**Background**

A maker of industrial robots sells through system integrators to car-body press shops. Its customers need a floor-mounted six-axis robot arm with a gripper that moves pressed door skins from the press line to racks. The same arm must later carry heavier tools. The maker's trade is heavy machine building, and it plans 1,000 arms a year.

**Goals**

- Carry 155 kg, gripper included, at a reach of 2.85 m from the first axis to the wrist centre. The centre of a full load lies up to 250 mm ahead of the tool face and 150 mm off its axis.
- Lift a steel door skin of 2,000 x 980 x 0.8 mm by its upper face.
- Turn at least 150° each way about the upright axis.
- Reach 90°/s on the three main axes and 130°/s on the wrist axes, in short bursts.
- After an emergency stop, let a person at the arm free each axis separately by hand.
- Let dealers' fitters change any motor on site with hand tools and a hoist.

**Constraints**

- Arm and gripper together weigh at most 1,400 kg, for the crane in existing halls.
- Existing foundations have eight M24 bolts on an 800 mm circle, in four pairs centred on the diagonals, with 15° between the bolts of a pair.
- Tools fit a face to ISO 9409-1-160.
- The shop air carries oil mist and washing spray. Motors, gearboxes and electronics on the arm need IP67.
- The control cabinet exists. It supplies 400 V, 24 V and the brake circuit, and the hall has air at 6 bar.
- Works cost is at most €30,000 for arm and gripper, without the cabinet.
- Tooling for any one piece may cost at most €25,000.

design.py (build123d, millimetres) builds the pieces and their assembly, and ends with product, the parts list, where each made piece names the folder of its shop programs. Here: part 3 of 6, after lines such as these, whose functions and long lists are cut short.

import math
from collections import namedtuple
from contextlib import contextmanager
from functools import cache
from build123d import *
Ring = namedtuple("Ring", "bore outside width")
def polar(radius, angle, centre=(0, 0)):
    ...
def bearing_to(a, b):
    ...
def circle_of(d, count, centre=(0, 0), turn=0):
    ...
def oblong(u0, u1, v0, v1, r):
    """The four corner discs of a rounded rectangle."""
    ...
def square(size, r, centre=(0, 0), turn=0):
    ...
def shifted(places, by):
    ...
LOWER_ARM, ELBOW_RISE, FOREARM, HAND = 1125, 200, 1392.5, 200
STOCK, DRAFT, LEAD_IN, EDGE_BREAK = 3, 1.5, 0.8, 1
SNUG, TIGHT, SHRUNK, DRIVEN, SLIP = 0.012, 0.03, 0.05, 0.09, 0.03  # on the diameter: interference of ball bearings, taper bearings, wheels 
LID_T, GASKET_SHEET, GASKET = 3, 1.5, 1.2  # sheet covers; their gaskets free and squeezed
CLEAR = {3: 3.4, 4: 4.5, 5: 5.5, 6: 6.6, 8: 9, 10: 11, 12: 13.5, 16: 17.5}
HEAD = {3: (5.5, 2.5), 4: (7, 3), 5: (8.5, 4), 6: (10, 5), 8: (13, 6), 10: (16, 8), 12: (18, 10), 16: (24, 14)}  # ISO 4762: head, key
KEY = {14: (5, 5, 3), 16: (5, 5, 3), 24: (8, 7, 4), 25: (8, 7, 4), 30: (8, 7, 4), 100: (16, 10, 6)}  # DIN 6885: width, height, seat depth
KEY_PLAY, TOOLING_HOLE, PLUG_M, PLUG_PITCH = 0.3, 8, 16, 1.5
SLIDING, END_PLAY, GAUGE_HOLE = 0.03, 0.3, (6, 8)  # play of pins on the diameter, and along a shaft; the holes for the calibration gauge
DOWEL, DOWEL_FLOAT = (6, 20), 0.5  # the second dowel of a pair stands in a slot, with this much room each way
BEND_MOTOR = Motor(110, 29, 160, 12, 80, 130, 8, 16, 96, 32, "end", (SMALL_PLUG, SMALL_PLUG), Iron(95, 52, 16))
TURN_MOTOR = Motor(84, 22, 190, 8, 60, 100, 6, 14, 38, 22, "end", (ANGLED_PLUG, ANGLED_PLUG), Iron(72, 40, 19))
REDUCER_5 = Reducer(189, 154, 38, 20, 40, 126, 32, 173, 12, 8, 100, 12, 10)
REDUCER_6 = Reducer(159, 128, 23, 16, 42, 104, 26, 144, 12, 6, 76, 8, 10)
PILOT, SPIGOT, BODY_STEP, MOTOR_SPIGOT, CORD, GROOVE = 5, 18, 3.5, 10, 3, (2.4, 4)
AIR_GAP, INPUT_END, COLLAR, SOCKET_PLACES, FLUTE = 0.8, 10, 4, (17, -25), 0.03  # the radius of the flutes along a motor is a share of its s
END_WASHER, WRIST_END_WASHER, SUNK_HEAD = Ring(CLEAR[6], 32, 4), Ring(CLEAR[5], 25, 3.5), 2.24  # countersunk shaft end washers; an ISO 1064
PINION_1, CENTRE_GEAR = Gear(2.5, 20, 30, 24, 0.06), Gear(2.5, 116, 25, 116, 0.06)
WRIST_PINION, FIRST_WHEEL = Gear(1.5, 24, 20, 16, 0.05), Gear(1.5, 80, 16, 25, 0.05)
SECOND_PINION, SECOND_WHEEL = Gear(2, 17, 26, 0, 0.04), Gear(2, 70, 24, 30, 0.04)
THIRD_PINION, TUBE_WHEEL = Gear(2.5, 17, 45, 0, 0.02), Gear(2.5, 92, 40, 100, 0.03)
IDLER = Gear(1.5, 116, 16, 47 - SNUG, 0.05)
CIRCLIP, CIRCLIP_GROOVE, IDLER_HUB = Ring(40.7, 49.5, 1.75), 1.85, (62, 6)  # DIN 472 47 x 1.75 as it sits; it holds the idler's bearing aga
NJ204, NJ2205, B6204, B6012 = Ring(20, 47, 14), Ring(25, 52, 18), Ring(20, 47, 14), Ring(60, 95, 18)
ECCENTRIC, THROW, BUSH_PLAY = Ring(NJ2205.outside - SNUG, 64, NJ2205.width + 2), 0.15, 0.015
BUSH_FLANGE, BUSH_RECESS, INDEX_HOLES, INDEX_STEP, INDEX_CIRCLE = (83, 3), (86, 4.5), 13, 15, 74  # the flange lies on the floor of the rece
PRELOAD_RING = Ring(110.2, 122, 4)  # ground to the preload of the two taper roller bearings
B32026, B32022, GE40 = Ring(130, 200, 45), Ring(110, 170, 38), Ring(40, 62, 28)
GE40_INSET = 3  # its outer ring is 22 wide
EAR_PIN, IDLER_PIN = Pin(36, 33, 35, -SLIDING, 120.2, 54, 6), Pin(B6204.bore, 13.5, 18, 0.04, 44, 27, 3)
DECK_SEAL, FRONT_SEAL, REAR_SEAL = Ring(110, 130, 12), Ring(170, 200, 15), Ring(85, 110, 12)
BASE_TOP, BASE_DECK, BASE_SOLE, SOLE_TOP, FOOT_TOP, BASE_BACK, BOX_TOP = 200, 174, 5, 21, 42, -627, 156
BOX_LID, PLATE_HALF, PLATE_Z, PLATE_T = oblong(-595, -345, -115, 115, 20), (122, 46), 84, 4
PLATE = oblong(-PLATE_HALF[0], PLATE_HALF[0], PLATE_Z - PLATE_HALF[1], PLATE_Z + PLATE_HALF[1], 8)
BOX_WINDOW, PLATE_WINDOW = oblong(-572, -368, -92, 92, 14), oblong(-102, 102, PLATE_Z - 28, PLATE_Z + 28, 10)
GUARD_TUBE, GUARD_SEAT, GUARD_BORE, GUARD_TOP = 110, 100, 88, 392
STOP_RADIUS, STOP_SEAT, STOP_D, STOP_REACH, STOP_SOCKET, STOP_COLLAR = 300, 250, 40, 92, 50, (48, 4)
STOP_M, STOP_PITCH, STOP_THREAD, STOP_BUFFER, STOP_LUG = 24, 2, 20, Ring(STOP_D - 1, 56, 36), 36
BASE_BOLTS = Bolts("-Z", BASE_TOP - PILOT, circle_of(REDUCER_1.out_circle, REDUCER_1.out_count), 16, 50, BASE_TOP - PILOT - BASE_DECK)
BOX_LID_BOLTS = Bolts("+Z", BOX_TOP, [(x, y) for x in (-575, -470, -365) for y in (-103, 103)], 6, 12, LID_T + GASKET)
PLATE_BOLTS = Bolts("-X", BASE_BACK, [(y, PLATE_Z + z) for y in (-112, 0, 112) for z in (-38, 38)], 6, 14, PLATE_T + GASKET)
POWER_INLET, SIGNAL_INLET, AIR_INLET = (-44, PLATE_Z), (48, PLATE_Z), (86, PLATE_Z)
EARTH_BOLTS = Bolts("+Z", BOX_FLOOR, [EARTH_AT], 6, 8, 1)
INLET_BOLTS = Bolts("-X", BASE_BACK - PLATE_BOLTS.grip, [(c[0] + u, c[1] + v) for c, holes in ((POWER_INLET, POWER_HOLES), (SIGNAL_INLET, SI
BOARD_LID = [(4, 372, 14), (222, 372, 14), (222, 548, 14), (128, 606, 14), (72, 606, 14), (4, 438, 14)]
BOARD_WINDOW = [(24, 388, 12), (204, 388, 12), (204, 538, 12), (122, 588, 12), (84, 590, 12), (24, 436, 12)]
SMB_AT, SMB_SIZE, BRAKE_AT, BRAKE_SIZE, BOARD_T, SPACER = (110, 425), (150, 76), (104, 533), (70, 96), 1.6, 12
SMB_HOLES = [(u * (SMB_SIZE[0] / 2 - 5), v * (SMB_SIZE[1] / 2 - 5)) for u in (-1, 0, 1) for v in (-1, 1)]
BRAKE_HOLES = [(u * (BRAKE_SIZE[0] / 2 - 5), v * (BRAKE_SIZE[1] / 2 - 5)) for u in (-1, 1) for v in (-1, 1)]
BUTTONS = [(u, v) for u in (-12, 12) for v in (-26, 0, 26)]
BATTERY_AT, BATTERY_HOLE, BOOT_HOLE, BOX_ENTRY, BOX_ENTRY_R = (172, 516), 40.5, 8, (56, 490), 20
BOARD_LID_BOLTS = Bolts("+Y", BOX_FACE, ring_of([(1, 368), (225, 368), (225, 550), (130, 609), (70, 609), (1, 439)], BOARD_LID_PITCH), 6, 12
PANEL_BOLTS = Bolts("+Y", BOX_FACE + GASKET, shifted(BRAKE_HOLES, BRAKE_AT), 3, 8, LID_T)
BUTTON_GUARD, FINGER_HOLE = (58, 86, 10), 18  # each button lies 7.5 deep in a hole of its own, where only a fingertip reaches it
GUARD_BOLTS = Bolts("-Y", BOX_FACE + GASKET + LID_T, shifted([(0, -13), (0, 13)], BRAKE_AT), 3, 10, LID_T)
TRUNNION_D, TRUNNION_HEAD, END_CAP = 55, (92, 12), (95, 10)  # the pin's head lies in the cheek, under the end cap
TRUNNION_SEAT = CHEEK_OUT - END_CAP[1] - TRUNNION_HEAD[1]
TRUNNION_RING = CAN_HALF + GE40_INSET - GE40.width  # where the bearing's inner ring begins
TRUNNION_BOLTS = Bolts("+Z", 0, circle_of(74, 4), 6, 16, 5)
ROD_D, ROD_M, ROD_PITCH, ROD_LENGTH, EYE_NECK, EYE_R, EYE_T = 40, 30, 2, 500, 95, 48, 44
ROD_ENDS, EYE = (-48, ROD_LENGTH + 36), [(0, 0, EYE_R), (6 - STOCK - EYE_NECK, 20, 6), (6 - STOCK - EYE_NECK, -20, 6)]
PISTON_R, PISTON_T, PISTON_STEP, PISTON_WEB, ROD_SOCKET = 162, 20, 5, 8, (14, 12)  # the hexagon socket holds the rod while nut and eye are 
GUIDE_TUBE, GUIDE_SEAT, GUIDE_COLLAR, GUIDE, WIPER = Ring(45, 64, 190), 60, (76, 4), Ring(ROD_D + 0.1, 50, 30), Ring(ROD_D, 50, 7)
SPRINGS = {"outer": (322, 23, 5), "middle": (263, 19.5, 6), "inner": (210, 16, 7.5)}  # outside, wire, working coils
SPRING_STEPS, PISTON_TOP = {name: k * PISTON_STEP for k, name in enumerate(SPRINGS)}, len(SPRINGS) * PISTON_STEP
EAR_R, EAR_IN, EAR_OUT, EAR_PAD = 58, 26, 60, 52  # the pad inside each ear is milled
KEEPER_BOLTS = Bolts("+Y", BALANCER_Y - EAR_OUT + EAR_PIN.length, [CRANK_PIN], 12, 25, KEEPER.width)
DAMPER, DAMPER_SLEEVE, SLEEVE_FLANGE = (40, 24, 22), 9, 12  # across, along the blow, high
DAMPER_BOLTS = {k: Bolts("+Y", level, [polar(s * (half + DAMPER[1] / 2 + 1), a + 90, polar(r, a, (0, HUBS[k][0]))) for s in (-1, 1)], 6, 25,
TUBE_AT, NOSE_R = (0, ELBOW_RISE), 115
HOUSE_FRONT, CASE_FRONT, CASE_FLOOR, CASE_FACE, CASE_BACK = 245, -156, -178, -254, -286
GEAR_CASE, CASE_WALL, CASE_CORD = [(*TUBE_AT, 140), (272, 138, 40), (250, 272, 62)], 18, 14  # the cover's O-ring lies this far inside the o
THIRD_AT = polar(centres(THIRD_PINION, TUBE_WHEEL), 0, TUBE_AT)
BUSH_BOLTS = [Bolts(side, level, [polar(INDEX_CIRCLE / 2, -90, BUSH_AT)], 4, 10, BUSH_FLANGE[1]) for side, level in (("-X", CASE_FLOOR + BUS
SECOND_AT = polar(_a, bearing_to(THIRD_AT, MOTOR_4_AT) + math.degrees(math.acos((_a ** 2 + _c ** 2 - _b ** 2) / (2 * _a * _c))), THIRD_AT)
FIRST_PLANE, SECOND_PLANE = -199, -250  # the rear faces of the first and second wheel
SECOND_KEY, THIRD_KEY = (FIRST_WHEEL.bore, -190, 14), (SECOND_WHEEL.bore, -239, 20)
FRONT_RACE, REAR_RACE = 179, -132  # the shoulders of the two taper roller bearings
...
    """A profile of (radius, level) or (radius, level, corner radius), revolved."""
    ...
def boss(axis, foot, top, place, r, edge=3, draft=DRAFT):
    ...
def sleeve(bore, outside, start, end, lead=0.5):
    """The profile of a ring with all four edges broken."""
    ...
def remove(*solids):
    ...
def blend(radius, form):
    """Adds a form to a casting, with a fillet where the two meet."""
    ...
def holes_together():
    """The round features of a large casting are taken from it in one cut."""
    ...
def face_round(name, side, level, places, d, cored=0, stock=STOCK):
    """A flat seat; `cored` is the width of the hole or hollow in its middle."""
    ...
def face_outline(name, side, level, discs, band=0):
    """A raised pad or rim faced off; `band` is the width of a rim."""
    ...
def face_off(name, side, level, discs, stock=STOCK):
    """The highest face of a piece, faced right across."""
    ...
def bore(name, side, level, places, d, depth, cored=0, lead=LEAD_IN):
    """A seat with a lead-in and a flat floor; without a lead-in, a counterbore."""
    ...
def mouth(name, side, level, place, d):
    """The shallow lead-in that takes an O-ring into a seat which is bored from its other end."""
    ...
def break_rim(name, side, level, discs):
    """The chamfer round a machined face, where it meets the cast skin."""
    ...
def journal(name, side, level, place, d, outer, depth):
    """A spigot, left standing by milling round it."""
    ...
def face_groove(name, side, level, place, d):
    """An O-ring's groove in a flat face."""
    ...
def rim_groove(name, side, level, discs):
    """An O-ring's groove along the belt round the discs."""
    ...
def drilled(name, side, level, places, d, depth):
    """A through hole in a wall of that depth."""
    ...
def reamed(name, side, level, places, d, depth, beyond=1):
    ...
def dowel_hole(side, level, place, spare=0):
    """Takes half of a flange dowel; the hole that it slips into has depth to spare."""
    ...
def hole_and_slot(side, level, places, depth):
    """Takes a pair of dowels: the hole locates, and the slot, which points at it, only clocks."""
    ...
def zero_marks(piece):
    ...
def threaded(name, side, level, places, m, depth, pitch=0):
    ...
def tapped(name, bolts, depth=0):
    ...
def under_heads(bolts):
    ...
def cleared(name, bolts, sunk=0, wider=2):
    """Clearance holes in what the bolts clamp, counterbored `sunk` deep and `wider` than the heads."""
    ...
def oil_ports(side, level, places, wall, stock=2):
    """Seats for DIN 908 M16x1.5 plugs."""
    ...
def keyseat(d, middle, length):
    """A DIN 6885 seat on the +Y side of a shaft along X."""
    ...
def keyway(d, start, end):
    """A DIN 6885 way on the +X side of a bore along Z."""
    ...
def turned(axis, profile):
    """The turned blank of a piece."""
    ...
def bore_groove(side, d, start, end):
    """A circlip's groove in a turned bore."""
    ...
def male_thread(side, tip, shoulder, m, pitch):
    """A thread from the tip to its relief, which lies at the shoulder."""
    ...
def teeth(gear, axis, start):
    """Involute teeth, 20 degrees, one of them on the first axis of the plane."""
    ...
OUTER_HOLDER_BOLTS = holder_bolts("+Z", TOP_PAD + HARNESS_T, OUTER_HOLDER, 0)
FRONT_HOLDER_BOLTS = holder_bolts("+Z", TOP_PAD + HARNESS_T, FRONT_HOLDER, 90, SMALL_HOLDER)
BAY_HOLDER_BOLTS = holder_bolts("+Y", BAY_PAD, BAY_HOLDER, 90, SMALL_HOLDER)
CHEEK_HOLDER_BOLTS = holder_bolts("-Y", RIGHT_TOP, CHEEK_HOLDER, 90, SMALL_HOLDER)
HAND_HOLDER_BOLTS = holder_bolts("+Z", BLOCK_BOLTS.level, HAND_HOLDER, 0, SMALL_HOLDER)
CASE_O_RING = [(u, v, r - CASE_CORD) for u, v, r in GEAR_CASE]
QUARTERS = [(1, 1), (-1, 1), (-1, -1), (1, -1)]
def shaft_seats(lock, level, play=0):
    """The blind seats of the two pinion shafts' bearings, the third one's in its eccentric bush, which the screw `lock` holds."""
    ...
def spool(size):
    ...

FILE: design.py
def make_gripper_adapter():
    with BuildPart() as adapter:
        spool(ADAPTER_SPOOL)
        drilled("tool flange screws", "-X", 0, TOOL_BOLTS.places, CLEAR[12], ADAPTER_SPOOL.thick)
        reamed("tool flange dowel", "-X", 0, [TOOL_DOWEL], DIAMOND_PIN[0], DIAMOND_PIN[2] + 0.5, beyond=0)  # blind, so that it shuts the pin in
        threaded("plate screws", "+X", ADAPTER, circle_of(TOOL_CIRCLE, 6, turn=30), GRIP_BOLTS.m, ADAPTER_SPOOL.thick + 4)
        drilled("driver holes", "+X", ADAPTER, TOOL_BOLTS.places, DRIVER_HOLE, ADAPTER_SPOOL.thick)
        dowel_hole("+X", ADAPTER, GRIP_DOWEL[::-1])
    return adapter.part


WRIST_ROWS = [(WRIST_BACK + 15, -90, 90, 90, 88), (-410, -88, 96, 88, 70), (-365, -86, 102, 86, 45), (-315, -85, 104, 86, 28)]  # x, right, left, half height, corner


def wrist_loft(wall=0):
    with BuildPart() as form:
        loft([outline("X", x, oblong(y0, y1, -half, half, r), -wall) for x, y0, y1, half, r in WRIST_ROWS])
    return form.part


MOTOR_BAY = [(*MOTOR_5_AT, 88), (-322, 64, 24), (-322, -64, 24)]


@cache
def wrist_skin():
    with BuildPart() as skin:
        add(spun("X", [(0, WRIST_BACK - STOCK), (JOINT_R, WRIST_BACK - STOCK), (JOINT_R, WRIST_BACK + 30, 8), (80, WRIST_BACK + 48), (0, WRIST_BACK + 48)]))
        blend(12, wrist_loft())
        add(pad("Y", -FORK - STOCK, FORK + 10, MOTOR_BAY, draft=0))
        add(pad("Y", LEFT_FACE + STOCK, FORK, LEFT_CHEEK, 8))
        add(pad("Y", LEFT_FACE - STOCK, FORK + 6, oblong(-40, 40, 80, 121, 16), 4))  # carries the zero mark of axis 5
    return skin.part


@cache
def wrist_room():
    with BuildPart() as room:
        add(spun("X", [(0, WRIST_BACK - 40), (70, WRIST_BACK - 40), (70, -415), (58, -370), (58, -300), (0, -300)]))
        add(pad("Y", -FORK - 40, LEFT_FACE, square(116, 12, MOTOR_5_AT), draft=0))
        add(pad("Y", LEFT_FACE, -55, oblong(-402, -270, -55, 55, 36), 20, draft=0))
        add(pad("Y", LEFT_FACE + 40, FORK + 24, LEFT_CHEEK, 4, grow=-16))
        add(boss("Y", FORK - 30, LEFT_FACE, (0, 0), 41, 0, 0))
        remove(pad("Y", -80, BAY_PAD, oblong(BAY_HOLDER[0] - 12, BAY_HOLDER[0] + 12, -40, 40, 8), 2))
    return room.part


def make_wrist_housing():
    with BuildPart() as wrist, holes_together():
        add(wrist_skin())
        remove(wrist_room())
        face_outline("cover rim", "+Y", LEFT_FACE, LEFT_CHEEK, 20)
        break_rim("cover rim", "+Y", LEFT_FACE, LEFT_CHEEK)
        tapped("cover screws", LEFT_BOLTS)
        face_outline("gear cheek seat", "-Y", -FORK, MOTOR_BAY, 50)
        tapped("gear cheek screws", CHEEK_BOLTS)
        reamed("gear cheek dowels", "-Y", -FORK, CHEEK_DOWELS, DOWEL[0], 12)
        bore("support bearing", "-Y", FORK, [(0, 0)], B6012.outside + SNUG, B6012.width + 2, cored=82)  # the outer ring slides in it; reducer 5 alone locates the axis
        face_round("flange", "-X", WRIST_BACK, [(0, 0)], 2 * JOINT_R + 4, cored=136)
        break_rim("flange", "-X", WRIST_BACK, [(0, 0, JOINT_R)])
        bore("extender pilot", "-X", WRIST_BACK, [(0, 0)], JOINT_SPIGOT, PILOT + 1, cored=140)
        tapped("extender screws", WRIST_BOLTS)
        reamed("flange dowel", "-X", WRIST_BACK, [JOINT_DOWEL], FLANGE_DOWEL[0], FLANGE_DOWEL[1] / 2 + 2)
        face_round("gland seat", "-Y", GLAND_SEAT, [GLAND_AT], GLAND_M + 12, stock=8)
        threaded("gland", "-Y", GLAND_SEAT, [GLAND_AT], GLAND_M, 30, 1.5)
        tapped("conduit holder", BAY_HOLDER_BOLTS)
        zero_marks("wrist housing")
    return wrist.part


@cache
def cheek_casting():
    with BuildPart() as cheek:
        add(pad("Y", RIGHT_FACE - STOCK, -FORK + STOCK, RIGHT_CHEEK, 8, draft=1.1))
        remove(pad("Y", RIGHT_FACE - 5, RIGHT_FLOOR - STOCK, RIGHT_CHEEK, 4, draft=1.1, grow=-13))
        add(boss("Y", RIGHT_FLOOR + 5, -152, (0, 0), 104, 4))
        add(boss("Y", RIGHT_FLOOR, GEAR_PLANE - 2 - STOCK, IDLER_AT, 22, 0))
        add([boss("Y", RIGHT_FLOOR, RIGHT_FLOOR - 7, place, 10, 2) for place in MOTOR_5_BOLTS.places])  # keep the motor's screws out of the oil
        remove(spun("Y", [(0, -80), (97.5, -80), (96, REDUCER_5_SEAT + STOCK), (74.5, REDUCER_5_SEAT + STOCK), (73.5, -160), (0, -160)]))
        remove(boss("Y", -80, -120, MOTOR_5_AT, 37.5, 0), *(boss("Y", -80, CHEEK_PLUG_SEAT + 2, place, 18, 2) for place in CHEEK_PLUGS))
    return cheek.part


def make_gear_cheek():
    with BuildPart() as cheek:
        add(cheek_casting())
        drilled("tooling holes", "+Y", CHEEK_PLUG_SEAT + 2, CHEEK_PLUGS, TOOLING_HOLE, 16)
        oil_ports("+Y", CHEEK_PLUG_SEAT, CHEEK_PLUGS, 14)
        face_off("inner face", "+Y", -FORK, RIGHT_CHEEK)
        face_round("reducer 5 seat", "+Y", REDUCER_5_SEAT, [(0, 0)], 191, cored=146)
        bore("reducer 5 spigot", "+Y", REDUCER_5_SEAT, [(0, 0)], REDUCER_5.spigot, 29, cored=146)
        tapped("reducer 5 screws", REDUCER_5_BOLTS)
        bore("motor 5 spigot", "+Y", -FORK, [MOTOR_5_AT], BEND_MOTOR.spigot, MOTOR_SPIGOT + 2, cored=73)
        tapped("motor 5 screws", MOTOR_5_BOLTS)
        hole_and_slot("+Y", -FORK, CHEEK_DOWELS, 9)
        face_off("cover rim", "-Y", RIGHT_FACE, RIGHT_CHEEK)
        tapped("cover screws", RIGHT_BOLTS)
        cleared("cheek screws", CHEEK_BOLTS, STOCK)
        face_round("idler boss", "-Y", GEAR_PLANE - 2, [IDLER_AT], 46)
        journal("idler shoulder", "-Y", GEAR_PLANE - 2, IDLER_AT, 28, 48, 5)
        reamed("idler pin seat", "-Y", GEAR_PLANE - 2, [IDLER_AT], IDLER_PIN.seat, 34)
    return cheek.part


@cache
def tilt_skin():
    with BuildPart() as skin:
        add(spun("X", [(0, TILT_BACK - STOCK), (TILT_R, TILT_BACK - STOCK), (TILT_R, 85, 30), (82, 108, 12), (82, TILT_FRONT + STOCK), (0, TILT_FRONT + STOCK)]))
        blend(5, boss("Y", -10, TILT_HUB - 3, (0, 0), 69.5, 0, 1.1))
        blend(8, spun("Y", [(0, 50), (42, 50), (36, FORK + 1), (33, FORK + 4), (32.5, FORK + 19 + STOCK), (0, FORK + 19 + STOCK)]))
    return skin.part

@cache
def tilt_room():
    with BuildPart() as room:
        add(spun("X", [(0, TILT_BACK - 42), (59.5, TILT_BACK - 40), (59.5, MOTOR_6_SEAT - STOCK), (27, MOTOR_6_SEAT - STOCK), (27, 105), (61, 105), (61, TILT_FRONT + 40), (0, TILT_FRONT + 42)]))
        add(boss("Y", 40, 140, (0, 0), 24, 0))
    return room.part


def make_tilt_housing():
    with BuildPart() as tilt, holes_together():
        add(tilt_skin())
        remove(tilt_room())
        face_round("reducer 6 seat", "+X", TILT_FRONT, [(0, 0)], 168, cored=120)
        bore("reducer 6 spigot", "+X", TILT_FRONT, [(0, 0)], REDUCER_6.spigot, SPIGOT + 2, cored=122)
        bore("motor 6 spigot", "+X", 105, [(0, 0)], TURN_MOTOR.spigot, 19, cored=54)
        tapped("reducer 6 screws", REDUCER_6_BOLTS)
        tapped("motor 6 screws", MOTOR_6_BOLTS)
        face_round("cap seat", "-X", TILT_BACK, [(0, 0)], 146, cored=116)
        bore("motor 6 seat", "-X", MOTOR_6_SEAT - STOCK, [(0, 0)], 116, STOCK, cored=TURN_MOTOR.spigot, lead=0)
        mouth("motor 6 lead-in", "-X", MOTOR_6_SEAT, (0, 0), TURN_MOTOR.spigot)
        tapped("cap screws", TILT_CAP_BOLTS)
        bore("reducer 5 pilot", "-Y", TILT_HUB - 3, [(0, 0)], REDUCER_5.carrier, 3)
        tapped("reducer 5 screws", TILT_BOLTS)
        face_groove("O-ring groove", "-Y", TILT_HUB, (0, 0), TILT_O_RING)
        face_round("trunnion end", "+Y", FORK + 19, [(0, 0)], 70, cored=40)
        journal("trunnion", "+Y", FORK + 19, (0, 0), B6012.bore + SNUG, 76, B6012.width)
        bore("grommet seat", "+Y", FORK + 19, [(0, 0)], *TILT_GROMMET, cored=40)
        zero_marks("tilt housing")
    return tilt.part


def lid_casting(side, face, top, discs, rim, edge, wall=6):
    """A shallow cast cover with stock on its joint face."""
    out = sign(side)
    with BuildPart() as lid:
        add(pad(side[1], face - out * STOCK, top, discs, edge, draft=2))
        remove(pad(side[1], face - out * (STOCK + 1), top - out * wall, discs, 5, draft=2, grow=-rim))
    return lid.part


@cache
def gear_cover_casting():
    with BuildPart() as cover:
        add(lid_casting("-X", CASE_FACE, CASE_BACK, GEAR_CASE, CASE_WALL, 14))
        for place, r in ((SECOND_AT, 31), (THIRD_AT, 47), (TUBE_AT, 63)):
            add(boss("X", CASE_BACK + 4, CASE_FACE + STOCK, place, r, 0, 2))
        for place in CASE_PLUGS:
            add(boss("X", CASE_BACK + 4, CASE_BACK + 18, place, 16))
        remove(boss("X", CASE_FACE + 10, CASE_BACK - 5, TUBE_AT, 49, 0))
    return cover.part


def make_gear_cover():
    """It carries two bearings, so it is of the housing's iron, bolted metal to metal and sealed by an O-ring."""
    with BuildPart() as cover:
        add(gear_cover_casting())
        drilled("tooling holes", "-X", CASE_BACK, CASE_PLUGS, TOOLING_HOLE, 18)  # they are opened up for the oil plugs
        face_off("joint face", "+X", CASE_FACE, GEAR_CASE)
        rim_groove("O-ring groove", "+X", CASE_FACE, CASE_O_RING)
        shaft_seats(BUSH_BOLTS[1], CASE_FACE, END_PLAY)
        hole_and_slot("+X", CASE_FACE, CASE_DOWELS[::-1], 9)  # the hole is the one beside the bearings
        bore("rear seal", "+X", CASE_FACE, [TUBE_AT], REAR_SEAL.outside, 22, cored=94)
        cleared("cover screws", CASE_BOLTS, under_heads(CASE_BOLTS) - CASE_BACK, 6)
        oil_ports("-X", CASE_BACK + 2, CASE_PLUGS, 16)
    return cover.part


def wrist_cover_casting():
    with BuildPart() as cover:
        add(lid_casting("+Y", LEFT_FACE + GASKET, LEFT_TOP, LEFT_CHEEK, 18, 14, 5))
        add([boss("Y", LEFT_TOP - 3, LEFT_TOP - 20, place, 9, 2, 2) for place in COVER_HOLES])
    return cover.part


def make_wrist_cover():
    with BuildPart() as cover:
        add(wrist_cover_casting())
        face_outline("joint face", "-Y", LEFT_FACE + GASKET, LEFT_CHEEK, 20)
        cleared("cover screws", LEFT_BOLTS, 20, 7)
        threaded("equipment holes", "+Y", LEFT_TOP, COVER_HOLES, 8, 12)
    return cover.part


def cheek_cover_casting():
    with BuildPart() as cover:
        add(lid_casting("-Y", RIGHT_FACE - GASKET, RIGHT_TOP, RIGHT_CHEEK, 13, 7, 5))
        add([boss("Y", RIGHT_TOP + 3, RIGHT_FACE - GASKET, place, 9, 2, 2) for place in CHEEK_HOLDER_BOLTS.places])  # keep the holder's screws out of the oil
    return cover.part


def make_cheek_cover():
    with BuildPart() as cover:
        add(cheek_cover_casting())
        face_outline("joint face", "+Y", RIGHT_FACE - GASKET, RIGHT_CHEEK, 15)
        cleared("cover screws", RIGHT_BOLTS, 4, 3.5)
        tapped("hose holder", CHEEK_HOLDER_BOLTS, 9.5)
    return cover.part


def motor_cap_casting():
    face = TILT_BACK - GASKET + STOCK
    return spun("X", [(0, CAP_END), (56, CAP_END, 26), (58, TILT_BACK - 10, 2), (TILT_R - 0.5, TILT_BACK - 10, 2), (TILT_R, face), (53.5, face), (51, CAP_END + 5, 21), (0, CAP_END + 5)])


def make_motor_cap():
    with BuildPart() as cap:
        add(motor_cap_casting())
        face_round("joint face", "+X", TILT_BACK - GASKET, [(0, 0)], 146, cored=104)
        cleared("cap screws", TILT_CAP_BOLTS, 3)
    return cap.part


# ======== Turned pieces and gears
def make_guard_tube():
    seat, r, inner = (GUARD_SEAT + DRIVEN) / 2, GUARD_TUBE / 2, GUARD_BORE / 2
    with BuildPart() as tube:
        turned("Z", [(inner + 2, BASE_DECK), (seat - 1, BASE_DECK), (seat, BASE_DECK + 2), (seat, BASE_BOLTS.level), (r, BASE_BOLTS.level), (r, GUARD_TOP - 3), (r - 1.5, GUARD_TOP),
                     (inner + 2, GUARD_TOP), (inner, GUARD_TOP - 2), (inner, BASE_DECK + 2)])
    return tube.part


def make_stop_pin():
    """z = 0 is the mouth of its socket."""
    r, thread, tip, (collar, thick) = (STOP_D - SLIDING) / 2, STOP_M / 2, STOP_SOCKET + STOP_THREAD, STOP_COLLAR
    with BuildPart() as pin:
        turned("Z", [(0, -STOP_REACH), (collar / 2 - 1, -STOP_REACH), (collar / 2, 1 - STOP_REACH), (collar / 2, thick - STOP_REACH), (r, thick - STOP_REACH), (r, STOP_SOCKET - 1), (r - 1, STOP_SOCKET),
                     (thread, STOP_SOCKET), (thread, tip - 2), (thread - 2, tip), (0, tip)])
        male_thread("+Z", tip, STOP_SOCKET, STOP_M, STOP_PITCH)
        drilled("tommy bar hole", "+Y", STOP_D / 2, [(0, thick + STOP_BUFFER.width + 6 - STOP_REACH)], 6, STOP_D)
    return pin.part


def headed_pin(size, side, m, depth):
    """A press seat under the head, which lies on z = 0, a thinner end, and a thread in one of its faces."""
    d, step, seat, tight, length, head, thick = size
    r, end = (d + SNUG) / 2, (seat + tight) / 2
    with BuildPart() as pin:
        turned("Z", [(0, -length), (end - 1, -length), (end, 1 - length), (end, -step), (r, 0.6 * (r - end) - step), (r, 0), (head / 2, 0), (head / 2, thick - 1), (head / 2 - 1, thick), (0, thick)])
        threaded("end thread", side, thick if side == "+Z" else -length, [(0, 0)], m, depth)
    return pin.part


def make_trunnion_pin():
    """Its head lies on z = 0 and is screwed to the cradle; its journal carries the balancer."""
    r, journal_r, (head, thick) = (TRUNNION_D - SLIDING) / 2, (GE40.bore + SNUG) / 2, TRUNNION_HEAD
    tip = TRUNNION_RING - TRUNNION_SEAT
    shoulder = tip + GE40.width + END_PLAY
    with BuildPart() as pin:
        turned("Z", [(0, tip), (journal_r - 1, tip), (journal_r, tip + 1), (journal_r, shoulder), (r - 1, shoulder), (r, shoulder + 1), (r, 0), (head / 2, 0), (head / 2, thick - 1), (head / 2 - 1, thick), (0, thick)])
        threaded("puller thread", "+Z", thick, [(0, 0)], 12, 20)
        cleared("screws", TRUNNION_BOLTS, thick - TRUNNION_BOLTS.grip)
    return pin.part


def make_crank_pin():
    return headed_pin(EAR_PIN, "-Z", KEEPER_BOLTS.m, KEEPER_BOLTS.length)


def make_idler_pin():
    return headed_pin(IDLER_PIN, "+Z", 8, 14)  # for a puller


def piston_casting():
    """Its steps centre the three springs."""
    steps = [(size / 2 - wire - 1.5 - 0.5 * up, SPRING_STEPS[name] + PISTON_STEP * up) for name, (size, wire, _) in SPRINGS.items() for up in (0, 1)]
    inner, top = steps[-1]
    return spun("Z", [(0, -PISTON_T - STOCK), (30, -PISTON_T - STOCK), (34, -14, 3), (PISTON_R, -14), (PISTON_R - 0.5, 0, 2), *steps,
                      (inner - 10, top), (inner - 14, PISTON_WEB, 3), (32, PISTON_WEB, 3), (28, top + STOCK), (0, top + STOCK)])


def make_piston():
    with BuildPart() as piston:
        add(piston_casting())
        drilled("tooling holes", "+Z", PISTON_WEB, circle_of(120, 4), TOOLING_HOLE, PISTON_WEB + 14)  # they also let the air pass
        face_round("nut seat", "-Z", -PISTON_T, [(0, 0)], 66)
        face_round("rod seat", "+Z", PISTON_TOP, [(0, 0)], 62)
        drilled("rod hole", "+Z", PISTON_TOP, [(0, 0)], ROD_M + 0.5, PISTON_T + PISTON_TOP)
    return piston.part


def make_piston_rod():
    """z = 0 is the piston's face."""
    r, thread, (tail, tip) = ROD_D / 2, ROD_M / 2, ROD_ENDS
    with BuildPart() as rod:
        turned("Z", [(0, tail), (thread - 1.5, tail), (thread, tail + 1.5), (thread, PISTON_TOP), (r, PISTON_TOP), (r, ROD_LENGTH - 2), (r - 1, ROD_LENGTH), (thread, ROD_LENGTH),
                     (thread, tip - 1.5), (thread - 1.5, tip), (0, tip)])
        male_thread("+Z", tip, ROD_LENGTH, ROD_M, ROD_PITCH)
        male_thread("-Z", tail, 8 - PISTON_T, ROD_M, ROD_PITCH)
        flats, deep = ROD_SOCKET
        drilled("socket", "-Z", tail, [(0, 0)], flats, deep + 2)
        with BuildSketch(Plane.XY.offset(tail)):
            RegularPolygon(flats / 2 + 0.05, 6, major_radius=False)
        extrude(amount=deep, mode=Mode.SUBTRACT)
    return rod.part


def make_guide_tube():
    """Holds the rod's two bushes far apart, and its wiper; its collar lies on z = 0."""
    hole, r, length = GUIDE_TUBE.bore / 2, GUIDE_TUBE.outside / 2, GUIDE_TUBE.width
    seat, fit, (collar, top) = GUIDE.outside / 2, r + SHRUNK / 2, GUIDE_COLLAR
    front, back = top - WIPER.width - GUIDE.width, GUIDE.width - length
    with BuildPart() as tube:
        turned("Z", [(seat + LEAD_IN, -length), (r - 2, -length), (r - 1, 1 - length), (r - 1, -GUIDE_SEAT - 1), (fit, -GUIDE_SEAT), (fit, 0), (collar / 2, 0), (collar / 2, top - 1), (collar / 2 - 1, top),
                     (seat + LEAD_IN, top), (seat, top - LEAD_IN), (seat, front), (hole, front), (hole, back), (seat, back), (seat, LEAD_IN - length)])
    return tube.part


def make_eccentric_bush():
    """Its mouth lies on z = 0 and its seat is bored off centre; the middle index hole is on the thick side."""
    hole, r, foot, rim = NJ2205.outside / 2 - 3, (ECCENTRIC.outside - BUSH_PLAY) / 2, -ECCENTRIC.width, BUSH_FLANGE[0] / 2
    collar, under, over = ECCENTRIC.outside / 2 - 1, -BUSH_RECESS[1], BUSH_FLANGE[1] - BUSH_RECESS[1]
    with BuildPart() as bush:
        turned("Z", [(hole + 0.5, foot), (r - 0.5, foot), (r, foot + 0.5), (r, under), (rim, under), (rim, over), (collar, over), (collar, 0), (hole + 0.5, 0), (hole, -0.5), (hole, foot + 0.5)])
        bore("bearing seat", "+Z", 0, [(THROW, 0)], ECCENTRIC.bore, NJ2205.width, cored=2 * hole)
        drilled("index holes", "+Z", over, [polar(INDEX_CIRCLE / 2, 180 + INDEX_STEP * (k - INDEX_HOLES // 2)) for k in range(INDEX_HOLES)], CLEAR[BUSH_BOLTS[0].m], BUSH_FLANGE[1])
    return bush.part


def make_preload_ring():
    with BuildPart() as ring:
        turned("Z", sleeve(PRELOAD_RING.bore, PRELOAD_RING.outside, 0, PRELOAD_RING.width))
    return ring.part


def make_eye_spacer():
    """Its neck is pressed into the eye's bearing, whose face is z = 0; the wide chamfer leads it into the fork."""
    hole, neck, foot, top = EAR_PIN.seat / 2, (GE40.bore + SNUG) / 2, 0.5 - GE40.width / 2, EAR_IN - GE40.width / 2 - 0.5
    with BuildPart() as spacer:
        turned("Z", [(hole + 0.5, foot), (neck - 0.5, foot), (neck, foot + 1), (neck, 0), (24, 0), (24, top - 2), (22, top), (hole + 1, top), (hole, top - 1), (hole, foot + 0.5)])
    return spacer.part


def eye_casting():
    with BuildPart() as eye:
        for s in (-1, 1):
            add(pad("Z", 0, s * EYE_T / 2, EYE, 3))
    return eye.part


def make_rod_eye():
    with BuildPart() as eye:
        add(eye_casting())
        face_off("rod seat", "-X", -EYE_NECK, oblong(-28, 28, -EYE_T / 2, EYE_T / 2, 2))
        bore("bearing seat", "+Z", EYE_T / 2, [(0, 0)], GE40.outside - SNUG, (EYE_T + GE40.width) / 2 - GE40_INSET)
        bore("passage", "+Z", GE40_INSET - GE40.width / 2, [(0, 0)], 56, (EYE_T - GE40.width) / 2 + GE40_INSET + 0.5, lead=0)
        threaded("rod thread", "-X", -EYE_NECK, [(0, 0)], ROD_M, ROD_ENDS[1] - ROD_LENGTH + 4, ROD_PITCH)
    return eye.part


def keyed_gear(gear, hub=0, hub_length=0):
    """Teeth from z = 0 up; the hub stands above them."""
    a, tip, top = gear.bore / 2, gear.module * (gear.teeth + 2) / 2, gear.width + hub_length
    collar = [(hub / 2, gear.width), (hub / 2, top - 0.5), (hub / 2 - 0.5, top)] if hub else []
    with BuildPart() as wheel:
        turned("Z", [(a + 0.8, 0), (tip - 0.5, 0), (tip, 0.5), (tip, gear.width - 0.5), (tip - 0.5, gear.width), *collar, (a + 0.8, top), (a, top - 0.8), (a, 0.8)])
        keyway(gear.bore, 0, top)
        teeth(gear, "Z", 0)
    return wheel.part


def make_pinion_1():
    return keyed_gear(PINION_1, 40, 20)


def make_wrist_pinion():
    return keyed_gear(WRIST_PINION, 29, 12)


def make_first_wheel():
    return keyed_gear(FIRST_WHEEL)


def make_second_wheel():
    return keyed_gear(SECOND_WHEEL)


def make_tube_wheel():
    return keyed_gear(TUBE_WHEEL, 132, REAR_RACE - B32022.width - WHEEL_FACE - TUBE_WHEEL.width)


def make_idler():
    a, tip, top = IDLER.bore / 2, IDLER.module * (IDLER.teeth + 2) / 2, IDLER.width
    hub, foot = IDLER_HUB[0] / 2, -IDLER_HUB[1]
    with BuildPart() as idler:
        turned("Z", [(a + 0.8, foot), (hub - 0.5, foot), (hub, foot + 0.5), (hub, 0), (tip - 0.5, 0), (tip, 0.5), (tip, top - 0.5), (tip - 0.5, top), (a - 3, top), (a - 3, B6204.width), (a, B6204.width), (a, foot + 0.8)])
        bore_groove("-Z", CIRCLIP.outside, -CIRCLIP_GROOVE, 0)
        teeth(IDLER, "Z", 0)
    return idler.part


def pinion_shaft(gear, start, ring, steps, key):
    """Along X as it lies in the gear case; `steps` is its profile between the two journals."""
    r, back, front = (ring.bore + SNUG) / 2, CASE_FACE - ring.width, CASE_FLOOR + ring.width
    with BuildPart() as shaft:
        turned("X", [(0, back), (r - 0.8, back), (r, back + 1), (r, CASE_FACE), *steps, (r, CASE_FLOOR), (r, front - 1), (r - 0.8, front), (0, front)])
        keyseat(*key)
        teeth(gear, "X", start)
    return shaft.part


def make_second_shaft():
    tip, seat, start = SECOND_PINION.module * (SECOND_PINION.teeth + 2) / 2, (FIRST_WHEEL.bore + SHRUNK) / 2, SECOND_PLANE - 1
    end = start + SECOND_PINION.width
    return pinion_shaft(SECOND_PINION, start, NJ204, [(13, CASE_FACE), (13, start), (tip, start), (tip, end), (14.2, end), (14.2, FIRST_PLANE), (seat, FIRST_PLANE), (seat, CASE_FLOOR - 1), (seat - 0.5, CASE_FLOOR)], SECOND_KEY)


def make_third_shaft():
    tip, seat, start = THIRD_PINION.module * (THIRD_PINION.teeth + 2) / 2, (SECOND_WHEEL.bore + SHRUNK) / 2, SECOND_PLANE + SECOND_WHEEL.width
    end = start + THIRD_PINION.width
    return pinion_shaft(THIRD_PINION, start, NJ2205, [(seat - 0.5, CASE_FACE), (seat, CASE_FACE + 1), (seat, start), (tip, start), (tip, end), (15.5, end), (15.5, CASE_FLOOR)], THIRD_KEY)


def make_tool_flange():
    """ISO 9409-1-160 face."""
    back, r, pilot, recess, floor = TOOL_SEAT - PILOT, TOOL_D / 2, REDUCER_6.carrier / 2, TOOL_PILOT / 2, HAND - TOOL_RECESS
    with BuildPart() as flange:
        turned("X", [(pilot + 1, back), (FORK - 2, back), (r, back + 16), (r, HAND - 1), (r - 1, HAND), (recess + 1, HAND), (recess, HAND - 1), (recess, floor), (12.5, floor), (12.5, TOOL_SEAT), (pilot, TOOL_SEAT), (pilot, back + 1)])
        drilled("tooling holes", "+X", floor, circle_of(40, 2), TOOLING_HOLE, floor - TOOL_SEAT)
        cleared("reducer 6 screws", FLANGE_BOLTS, floor - under_heads(FLANGE_BOLTS))
        threaded("tool screws", "+X", HAND, [polar(TOOL_CIRCLE / 2, 30 * k) for k in range(1, 12)], 12, 20)
        reamed("tool dowel", "+X", HAND, [TOOL_DOWEL], *DIAMOND_PIN[:2])
        zero_marks("tool flange")
    return flange.part


# ======== Sheet, rubber and boards
def flat(sketch, thick, holes=(), windows=()):
    """A flat piece with round holes [(places, d)] and windows."""
    extrude(sketch, thick, dir=(0, 0, 1))
    remove(*(boss("Z", -1, thick + 1, p, d / 2, 0, 0) for places, d in holes for p in places), *(pad("Z", -1, thick + 1, w, draft=0) for w in windows))


def make_base_cover():
    with BuildPart() as cover:
        flat(outline("Z", 0, BOX_LID, -1), LID_T, [(BOX_LID_BOLTS.places, CLEAR[6])])
    return cover.part


def connector_blank():
    with BuildPart() as plate:
        flat(outline("Z", 0, PLATE, -1), PLATE_T, [(PLATE_BOLTS.places, CLEAR[6]), ([SIGNAL_INLET], 28), ([AIR_INLET], 16.5)],
             [oblong(POWER_INLET[0] - 54, POWER_INLET[0] + 54, PLATE_Z - 18, PLATE_Z + 18, 3)])
    return plate.part


def make_connector_plate():
    with BuildPart() as plate:
        add(connector_blank())
        threaded("connector screws", "+Z", PLATE_T, INLET_BOLTS.places, 4, PLATE_T + 2)
    return plate.part


def make_board_cover():
    with BuildPart() as cover:
        flat(outline("Z", 0, BOARD_LID, -1), LID_T, [(BOARD_LID_BOLTS.places, CLEAR[6]), (PANEL_BOLTS.places + GUARD_BOLTS.places, CLEAR[3]), (shifted(BUTTONS, BRAKE_AT), BOOT_HOLE), ([BATTERY_AT], BATTERY_HOLE)])
    return cover.part


def guard_blank():
    (wide, high, thick), (x, y) = BUTTON_GUARD, BRAKE_AT
    with BuildPart() as guard:
        flat(outline("Z", 0, oblong(x - wide / 2, x + wide / 2, y - high / 2, y + high / 2, 17)), thick)
    return guard.part


def make_button_guard():
    thick = BUTTON_GUARD[2]
    with BuildPart() as guard:
        add(guard_blank())
        drilled("finger holes", "+Z", thick, shifted(BUTTONS, BRAKE_AT), FINGER_HOLE, thick)
        threaded("guard screws", "+Z", thick, GUARD_BOLTS.places, GUARD_BOLTS.m, thick + 1)
    return guard.part


def harness_blank():
    with BuildPart() as bracket:
        flat(polygon("Z", 0, HARNESS_BRACKET), HARNESS_T)
    return bracket.part


def make_harness_bracket():
    with BuildPart() as bracket:
        add(harness_blank())
        drilled("bracket screws", "+Z", HARNESS_T, HARNESS_BOLTS.places, CLEAR[HARNESS_BOLTS.m], HARNESS_T)
        threaded("holder screws", "+Z", HARNESS_T, OUTER_HOLDER_BOLTS.places + FRONT_HOLDER_BOLTS.places, OUTER_HOLDER_BOLTS.m, HARNESS_T + 2)
    return bracket.part


def make_tube_hatch():
    with BuildPart() as hatch:
        flat(outline("Z", 0, HATCH), LID_T, [(HATCH_BOLTS.places, CLEAR[5])])
    return hatch.part


# rim, window, screws, and how far the window's outline is drawn in
GASKETS = {"base cover": (BOX_LID, BOX_WINDOW, BOX_LID_BOLTS, 0), "connector plate": (PLATE, PLATE_WINDOW, PLATE_BOLTS, 0), "board cover": (BOARD_LID, BOARD_WINDOW, BOARD_LID_BOLTS, 0),
           "hatch": (HATCH, HATCH_WINDOW, HATCH_BOLTS, 0), "wrist cover": (LEFT_CHEEK, LEFT_CHEEK, LEFT_BOLTS, 16), "cheek cover": (RIGHT_CHEEK, RIGHT_CHEEK, RIGHT_BOLTS, 13),
           "motor cap": ([(0, 0, TILT_R)], [(0, 0, 59.5)], TILT_CAP_BOLTS, 0)}


def gasket(name):
    rim, window, bolts, inset = GASKETS[name]
    with BuildPart() as sheet:
        flat(outline("Z", 0, rim), GASKET_SHEET, [(bolts.places, CLEAR[bolts.m])], [[(u, v, r - inset) for u, v, r in window]])
    return sheet.part


def make_base_cover_gasket():
    return gasket("base cover")


def make_connector_plate_gasket():
    return gasket("connector plate")


def make_board_cover_gasket():
    return gasket("board cover")


def make_hatch_gasket():
    return gasket("hatch")


def make_wrist_cover_gasket():
    return gasket("wrist cover")


def make_cheek_cover_gasket():
    return gasket("cheek cover")


def make_motor_cap_gasket():
    return gasket("motor cap")


def damper_block():
    return pad("Z", 0, DAMPER[2], oblong(-DAMPER[0] / 2, DAMPER[0] / 2, -DAMPER[1] / 2, DAMPER[1] / 2, 4), 3, draft=1)


def make_damper():
    with BuildPart() as damper:
        add(damper_block())
        with Locations((0, 0, DAMPER[2])):
            CounterBoreHole((DAMPER_SLEEVE - 0.3) / 2, SLEEVE_FLANGE / 2 + 0.5, DAMPER[2] - DAMPER_BOLTS[2].grip + 1.5)  # the rubber grips its sleeve
    return damper.part


def bare_board(size, holes):
    with BuildPart() as board:
        Box(*size, BOARD_T, align=ON_FLOOR)
        with Locations(*holes):
            Hole(1.6)
    return board.part


def make_measurement_board():
    return bare_board(SMB_SIZE, SMB_HOLES)


def make_brake_board():
    return bare_board(BRAKE_SIZE, BRAKE_HOLES)


# ======== Suction frame
def slotted_section(cells):
    """Outline and voids of a 40-series profile with 8 mm slots, one or two cells high."""
    slot = [(20, -4), (15.5, -4), (15.5, -10), (13, -10), (8, -5), (8, 5), (13, 10), (15.5, 10), (15.5, 4), (20, 4)]
    corner = [(20, 18), (19.4, 19.4), (18, 20)]
    levels = [SLOT * (k - (cells - 1) / 2) for k in range(cells)]
    rim = []
    for quarter, rows in enumerate((levels, levels[-1:], levels[::-1], levels[:1])):
        for points, level in [*((slot, v) for v in rows), (corner, rows[-1])]:
            rim += [tuple(round(c, 3) for c in polar(math.hypot(*p), bearing_to((0, 0), p) + 90 * quarter, (0, level))) for p in points]
    voids = [[(17, -6), (17, 6), (11, 6), (4, 12), (-4, 12), (-11, 6), (-17, 6), (-17, -6), (-11, -6), (-4, -12), (4, -12), (11, -6)]] if cells == 2 else []
    return rim, voids, levels


def profile(cells, start, end):
    """A sawn length along X; returns the heights of its cells."""
    rim, voids, levels = slotted_section(cells)
    add(slab("X", start, end, rim))
    for void in voids:
        remove(slab("X", start, end, void))
    return levels


def end_threads(side, level, levels):
    threaded("end threads", side, level, [(0, v) for v in levels], 8, 24)


def make_long_rail():
    with BuildPart() as rail:
        levels = profile(2, -RAIL_HALF, RAIL_HALF)
        for side in ("+X", "-X"):
            end_threads(side, sign(side) * RAIL_HALF, levels)
        drilled("arm screws", "+Y", SLOT / 2, [(x, v) for x in (-ARM_Y, STUB_Y, ARM_Y) for v in levels], CLEAR[8], SLOT)
    return rail.part

def end_beam(end):
    with BuildPart() as beam:
        profile(2, *BEAMS[end])
        cleared("rail screws", BEAM_BOLTS[end], SLOT - BEAM_BOLTS[end].grip)
    return beam.part


def make_long_beam():
    return end_beam(1)


def make_short_beam():
    return end_beam(-1)


def make_side_arm():
    with BuildPart() as arm:
        end_threads("-X", 0, profile(2, 0, ARM_LENGTH))
        drilled("post screw", "+Z", SLOT, [(ARM_LENGTH - SLOT / 2, 0)], CLEAR[8], 2 * SLOT)
    return arm.part


def make_stub_arm():
    with BuildPart() as arm:
        end_threads("-X", 0, profile(2, 0, STUB_LENGTH))
    return arm.part


def make_outrigger():
    with BuildPart() as outrigger:
        profile(1, *OUTRIGGER)
        cleared("rail screws", OUTRIGGER_BOLTS, SLOT - OUTRIGGER_BOLTS.grip, 4)
        drilled("post screw", "+Z", SLOT / 2, [(OUTRIGGER[1] - SLOT / 2, 0)], CLEAR[8], SLOT)
    return outrigger.part


def sensor_post(top):
    with BuildPart() as post:
        levels = profile(1, 0, top - POST_END)
        threaded("end threads", "-X", 0, [(0, v) for v in levels], 8, 22)
        threaded("end threads", "+X", top - POST_END, [(0, v) for v in levels], 8, 14)
    return post.part


def make_sensor_post():
    return sensor_post(RAIL_MIDDLE)


def make_short_post():
    return sensor_post(RAIL_UNDER)


def make_sensor_arm():
    """Reaches from under a post to over the sheet."""
    reach, wide, thick = SENSOR_ARM
    with BuildPart() as arm:
        add(slab("X", -wide / 2, reach + wide / 2, [(-wide / 2, -thick / 2), (wide / 2, -thick / 2), (wide / 2, thick / 2), (-wide / 2, thick / 2)]))
        drilled("screw and sensor head", "+Z", thick / 2, [(0, 0), (reach, 0)], 8.5, thick)
    return arm.part


def make_cup_bracket():
    """Its heel lies on the lower edge of a profile, y away from it."""
    leg, width, wall = BRACKET
    with BuildPart() as bracket:
        add(slab("X", -width / 2, width / 2, [(0, 0), (leg, 0), (leg, wall), (wall, wall), (wall, leg), (0, leg)]))
        drilled("slot screw", "+Y", wall, [(0, SLOT / 2)], CLEAR[8], wall)
        drilled("plunger", "+Z", wall, [(0, CUP_STANDOFF)], 16.5, wall)
    return bracket.part


def gripper_blank():
    with BuildPart() as plate:
        flat(outline("Z", 0, GRIP_OUTLINE), GRIP_PLATE[2], [([(0, 0)], TOOL_PILOT - STOCK)])
    return plate.part


def make_gripper_plate():
    thick = GRIP_PLATE[2]
    with BuildPart() as plate:
        add(gripper_blank())
        break_rim("top face", "+Z", thick, GRIP_OUTLINE)
        break_rim("bottom face", "-Z", 0, GRIP_OUTLINE)
        bore("adapter pilot", "+Z", thick, [(0, 0)], TOOL_PILOT, thick + 0.5, cored=TOOL_PILOT - STOCK)
        reamed("flange dowel", "+Z", thick, [GRIP_DOWEL], FLANGE_DOWEL[0], FLANGE_DOWEL[1] / 2 + 1)
        drilled("adapter screws", "+Z", thick, GRIP_BOLTS.places, CLEAR[GRIP_BOLTS.m], thick)
        tapped("hose holder", HAND_HOLDER_BOLTS._replace(level=thick))
        threaded("distributor screws", "+Z", thick, BLOCK_BOLTS.places, 5, thick + 2)
        drilled("rail screws", "+Z", thick, RAIL_BOLTS.places, CLEAR[8], thick)
    return plate.part


# ======== Bought parts
@cache
def make_screw(m, length):
    """ISO 4762."""
    head, key = HEAD[m]
    with BuildPart() as screw:
        add(spun("Z", [(0, -length), (m / 2 - 0.4, -length), (m / 2, 0.4 - length), (m / 2, 0), (head / 2, 0), (head / 2, 0.9 * m), (head / 2 - 0.1 * m, m), (0, m)]))
        with BuildSketch(Plane.XY.offset(m)):
            RegularPolygon(key / 2, 6, major_radius=False)
        extrude(amount=-0.55 * m, mode=Mode.SUBTRACT)
    return screw.part


@cache
def make_countersunk_screw(m, length):
    """ISO 10642."""
    head, key = SUNK_HEAD * m, m - 2
    with BuildPart() as screw:
        add(spun("Z", [(0, -length), (m / 2 - 0.4, -length), (m / 2, 0.4 - length), (m / 2, (m - head) / 2), (head / 2, 0), (0, 0)]))
        with BuildSketch():
            RegularPolygon(key / 2, 6, major_radius=False)
        extrude(amount=-0.44 * m, mode=Mode.SUBTRACT)
    return screw.part


@cache
def make_ring(bore_d, outside, start, end, lead=0.3):
    return spun("Z", sleeve(bore_d, outside, start, end, lead))


def make_inner_ring(ring):
    return make_ring(ring.bore, ring.bore + 0.32 * (ring.outside - ring.bore), 0, ring.width, 0.6)


def ball_row(ring, play=0):
    """The room that the balls of a deep-groove bearing run in."""
    middle, ball = (ring.bore + ring.outside) / 2, 0.3 * (ring.outside - ring.bore) + play
    return make_ring(middle - ball, middle + ball, (ring.width - ball) / 2, (ring.width + ball) / 2)


def make_support_inner():
    with BuildPart() as ring:
        add([make_inner_ring(B6012), ball_row(B6012)])
    return ring.part


def make_support_outer():
    with BuildPart() as ring:
        add(make_outer_ring(B6012))
        remove(ball_row(B6012, 0.2))
    return ring.part


def make_outer_ring(ring, inset=0):
    return make_ring(ring.bore + 0.32 * (ring.outside - ring.bore) + 0.2, ring.outside, inset, ring.width - inset, 0.6)


@cache
def make_lip_seal(ring):
    """DIN 3760."""
    a, b, w = ring.bore / 2, ring.outside / 2, ring.width
    lip = a - 0.8
    return spun("Z", [(a + 1, 0), (b, 0), (b, w), (b - 2, w), (b - 2, 2.5), (a + 2.5, 2.5), (a + 2.5, w - 1), (a + 0.8, w - 1), (lip, w - 2), (lip, w - 3), (a + 1, w - 5)])


@cache
def make_end_cap():
    r, high = END_CAP[0] / 2 + 0.2, END_CAP[1]
    return spun("Z", [(r - 2, 0), (r, 0), (r, high), (0, high), (0, high - 1.5), (r - 2, high - 1.5)])


def make_o_ring(spigot, level):
    with BuildPart() as ring:
        with Locations((0, 0, level)):
            Torus(spigot / 2 - GROOVE[0] + CORD / 2, CORD / 2)
    return ring.part


def make_face_o_ring(d):
    """Lies in a groove whose face is z = 0."""
    with BuildPart() as ring:
        with Locations((0, 0, -GROOVE[0] / 2)):
            Torus(d / 2, CORD / 2)
    return ring.part


def make_case_o_ring():
    path = outline("X", CASE_FACE - GROOVE[0] / 2, CASE_O_RING).outer_wire()
    with BuildPart() as ring:
        with BuildSketch(Plane(path @ 0, z_dir=path % 0)):
            Circle(CORD / 2)
        sweep(path=path)
    return ring.part


def make_drain_nipple():
    return spun("Z", [(4, -12), (PLUG_M / 2, -12), (PLUG_M / 2, 1), (10, 1), (10, 8), (5.5, 8), (5.5, 28), (4, 28)])


def make_drain_cock():
    return spun("Z", [(0, -30), (5.5, -30), (5.5, -12), (PLUG_M / 2, -12), (PLUG_M / 2, 0), (11, 0), (11, 16), (7, 16), (7, 30, 2), (0, 30)])


def make_tail_bush():
    a, b = TAIL_BUSH.bore / 2, TAIL_BUSH.outside / 2
    return spun("Z", [(a, 4 - TAIL_BUSH.width, 2), (b, 4 - TAIL_BUSH.width, 1), (b, 0), (b + 4, 0), (b + 4, 4, 1), (a, 4, 4)])


def make_gland():
    return spun("Z", [(HOSE_D / 2, -10), (GLAND_M / 2, -10), (GLAND_M / 2, 0), (19, 0), (19, 6), (17, 6), (17, 24, 4), (HOSE_D / 2, 24)])


def make_tilt_grommet():
    d, depth = TILT_GROMMET
    with BuildPart() as grommet:
        add(boss("Z", 0, -depth, (0, 0), d / 2 + 1.4, 2, 0))
        for place, cable_d in zip(TILT_LANES.values(), (POWER_D[6], RESOLVER_D)):
            plain_holes([place], cable_d, -depth, 0)
    return grommet.part


def make_circlip():
    lugs = [polar(CIRCLIP.bore / 2 + 0.2, s * 20) for s in (-1, 1)]
    with BuildPart() as clip:
        with BuildSketch():
            Circle(CIRCLIP.outside / 2)
            Circle(CIRCLIP.bore / 2, mode=Mode.SUBTRACT)
            Polygon((0, 0), polar(CIRCLIP.outside, -20), polar(CIRCLIP.outside, 20), align=None, mode=Mode.SUBTRACT)
            with Locations(*lugs):
                Circle(2.8)
                Circle(1.25, mode=Mode.SUBTRACT)
        extrude(amount=CIRCLIP.width)
    return clip.part


def make_bush(size):
    return make_ring(size.bore, size.outside, 0, size.width, LEAD_IN)


def make_washer(size):
    return make_ring(size.bore, size.outside, 0, size.width, 0.1)


def make_end_washer(size, m):
    """It lies on a pinion at z = 0, and sinks its screw's head."""
    hole, head, r, top = size.bore / 2, SUNK_HEAD * m / 2, size.outside / 2, size.width
    return spun("Z", [(hole, 0), (r, 0), (r, top - 1), (r - 1, top), (head, top), (hole, top - head + hole)])


@cache
def make_damper_sleeve():
    """The screw clamps this sleeve, whose flange keeps the rubber on."""
    r, top = DAMPER_SLEEVE / 2, DAMPER_BOLTS[2].grip
    return spun("Z", [(CLEAR[6] / 2, 0), (r, 0), (r, top - 1.5), (SLEEVE_FLANGE / 2, top - 1.5), (SLEEVE_FLANGE / 2, top), (CLEAR[6] / 2, top)])


def make_earth_lug():
    with BuildPart() as lug:
        add(pad("Z", 0, EARTH_BOLTS.grip, [(0, 0, 5.5), (-16, 0, 2)], draft=0))
        add(boss("X", -8, -20, (0, 3.6), 3.5, 0, 0))
        plain_holes([(0, 0)], 6.5, 0, EARTH_BOLTS.grip)
    return lug.part


def grooved(spigot, level):
    """The rising profile of a spigot's O-ring groove."""
    r, (deep, wide) = (spigot - SLIP) / 2, GROOVE
    return [(r, level - wide / 2), (spigot / 2 - deep, level - wide / 2), (spigot / 2 - deep, level + wide / 2), (r, level + wide / 2)]


@cache
def make_dowel(d, length):
    return spun("Z", [(0, 0), (0.4 * d, 0), (d / 2, 0.1 * d), (d / 2, length - 0.1 * d), (0.4 * d, length), (0, length)])


def make_diamond_pin(size=DIAMOND_PIN, tight=TIGHT):
    """Its shank lies under z = 0. Its head is relieved along X, toward the pilot, and bears on two lands across it."""
    d, shank, head, land = size
    r, seat = (d - SLIDING) / 2, (d + tight) / 2
    with BuildPart() as pin:
        add(spun("Z", [(0, -shank), (0.4 * d, -shank), (seat, 0.1 * d - shank), (seat, 0), (r, 0), (r, head - 0.1 * d), (0.4 * d, head), (0, head)]))
        for s in (-1, 1):
            remove(slab("Z", 0, head, [(s * land / 2, -r), (s * d, -r), (s * d, r), (s * land / 2, r), (s * 0.8 * r, 0)]))
    return pin.part


def make_key(d, middle, length):
    width, height, depth = KEY[d]
    return pad("Y", d / 2 - depth, d / 2 - depth + height, [(middle + s * (length - width) / 2, 0, width / 2) for s in (-1, 1)], draft=0)


def fitted_key(d, start, end):
    """The key that comes in a bought shaft along Z."""
    width, height, depth = KEY[d]
    add(pad("X", 0, d / 2 - depth + height, [(0, start + width / 2, width / 2), (0, end - width / 2, width / 2)], draft=0))


def sockets(motor):
    """Where the power plug and the resolver plug sit on a motor."""
    if motor.socket == "end":
        return [facing("+Z", motor.length, (0, s * (motor.size / 2 - 25))) for s in (-1, 1)]
    return [facing("+X", motor.size / 2 + 2, (v, motor.length - 27)) for v in SOCKET_PLACES]


def motor_bays(motor):
    """Radius of the stator, and the levels of the winding's ends, the rear shield, the brake's end and the lid."""
    return motor.iron.stator / 2, motor.iron.front, *(round(f * motor.length) for f in (0.56, 0.64, 0.79, 0.81))


def motor_bearing(motor):
    return Ring(motor.shaft + 6, 2 * motor.shaft + 14, 10)


@cache
def make_motor_case(motor):
    """Flange on z = 0, shaft toward -z."""
    half, cut, ring = motor.size / 2, motor.corner, motor_bearing(motor)
    r, front, back, shield, _, lid = motor_bays(motor)
    octagon = [(sx * a, sy * b, 4) for sx, sy in QUARTERS for a, b in [(half, half - cut), (half - cut, half)][::sx * sy]]
    with BuildPart() as case:
        add(slab("Z", motor.flange, motor.length, octagon))
        fillet(case.faces().sort_by(Axis.Z)[-1].edges(), 3)
        add(pad("Z", 0, motor.flange, square(motor.size, 0.07 * motor.size), draft=0))
        add(spun("Z", [(0, -MOTOR_SPIGOT), (motor.spigot / 2 - 1, -MOTOR_SPIGOT), ((motor.spigot - SLIP) / 2, 1 - MOTOR_SPIGOT), *grooved(motor.spigot, -MOTOR_SPIGOT / 2), ((motor.spigot - SLIP) / 2, 0), (0, 0)]))
        for level in (back, lid):  # seams of the rear shield and the lid
            remove(slab("Z", level, level + 1.5, [(2 * u, 2 * v) for u, v, _ in octagon]) - slab("Z", level, level + 1.5, [(0.98 * u, 0.98 * v, c) for u, v, c in octagon]))
        remove(spun("Z", [(0, -20), (ring.bore / 2 + 0.5, -20), (ring.bore / 2 + 0.5, 0), (ring.outside / 2, 0), (ring.outside / 2, front), (r, front), (r, back), (ring.outside / 2, back),
                          (ring.outside / 2, shield), (r, shield), (r, motor.length - 9), (0, motor.length - 9)]))
        plain_holes(circle_of(motor.circle, 4), CLEAR[motor.m], 0, motor.flange)
        for sx, sy in QUARTERS:  # two flutes along each cut corner
            plain_holes([(sx * (half - f * cut), sy * (half - cut + f * cut)) for f in (0.25, 0.75)], 2 * FLUTE * motor.size, motor.flange + 6, lid - 4)
        for socket, plug in zip(sockets(motor), motor.plugs):
            add(socket * boss("Z", -4, 0, (0, 0), plug.d / 2 + 0.5, 0, 0))
            remove(socket * boss("Z", -6, 1, (0, 0), plug.m / 2, 0, 0))
        with Locations(*((*p, motor.length) for p in circle_of(0.92 * motor.size, 4))):  # lid screws
            Cylinder(3.5, 1.5, align=ON_FLOOR)
    return case.part


def make_stator(motor):
    r, front, back, *_ = motor_bays(motor)
    return make_ring(motor.iron.rotor + 2 * AIR_GAP, 2 * r, front, back, 3)
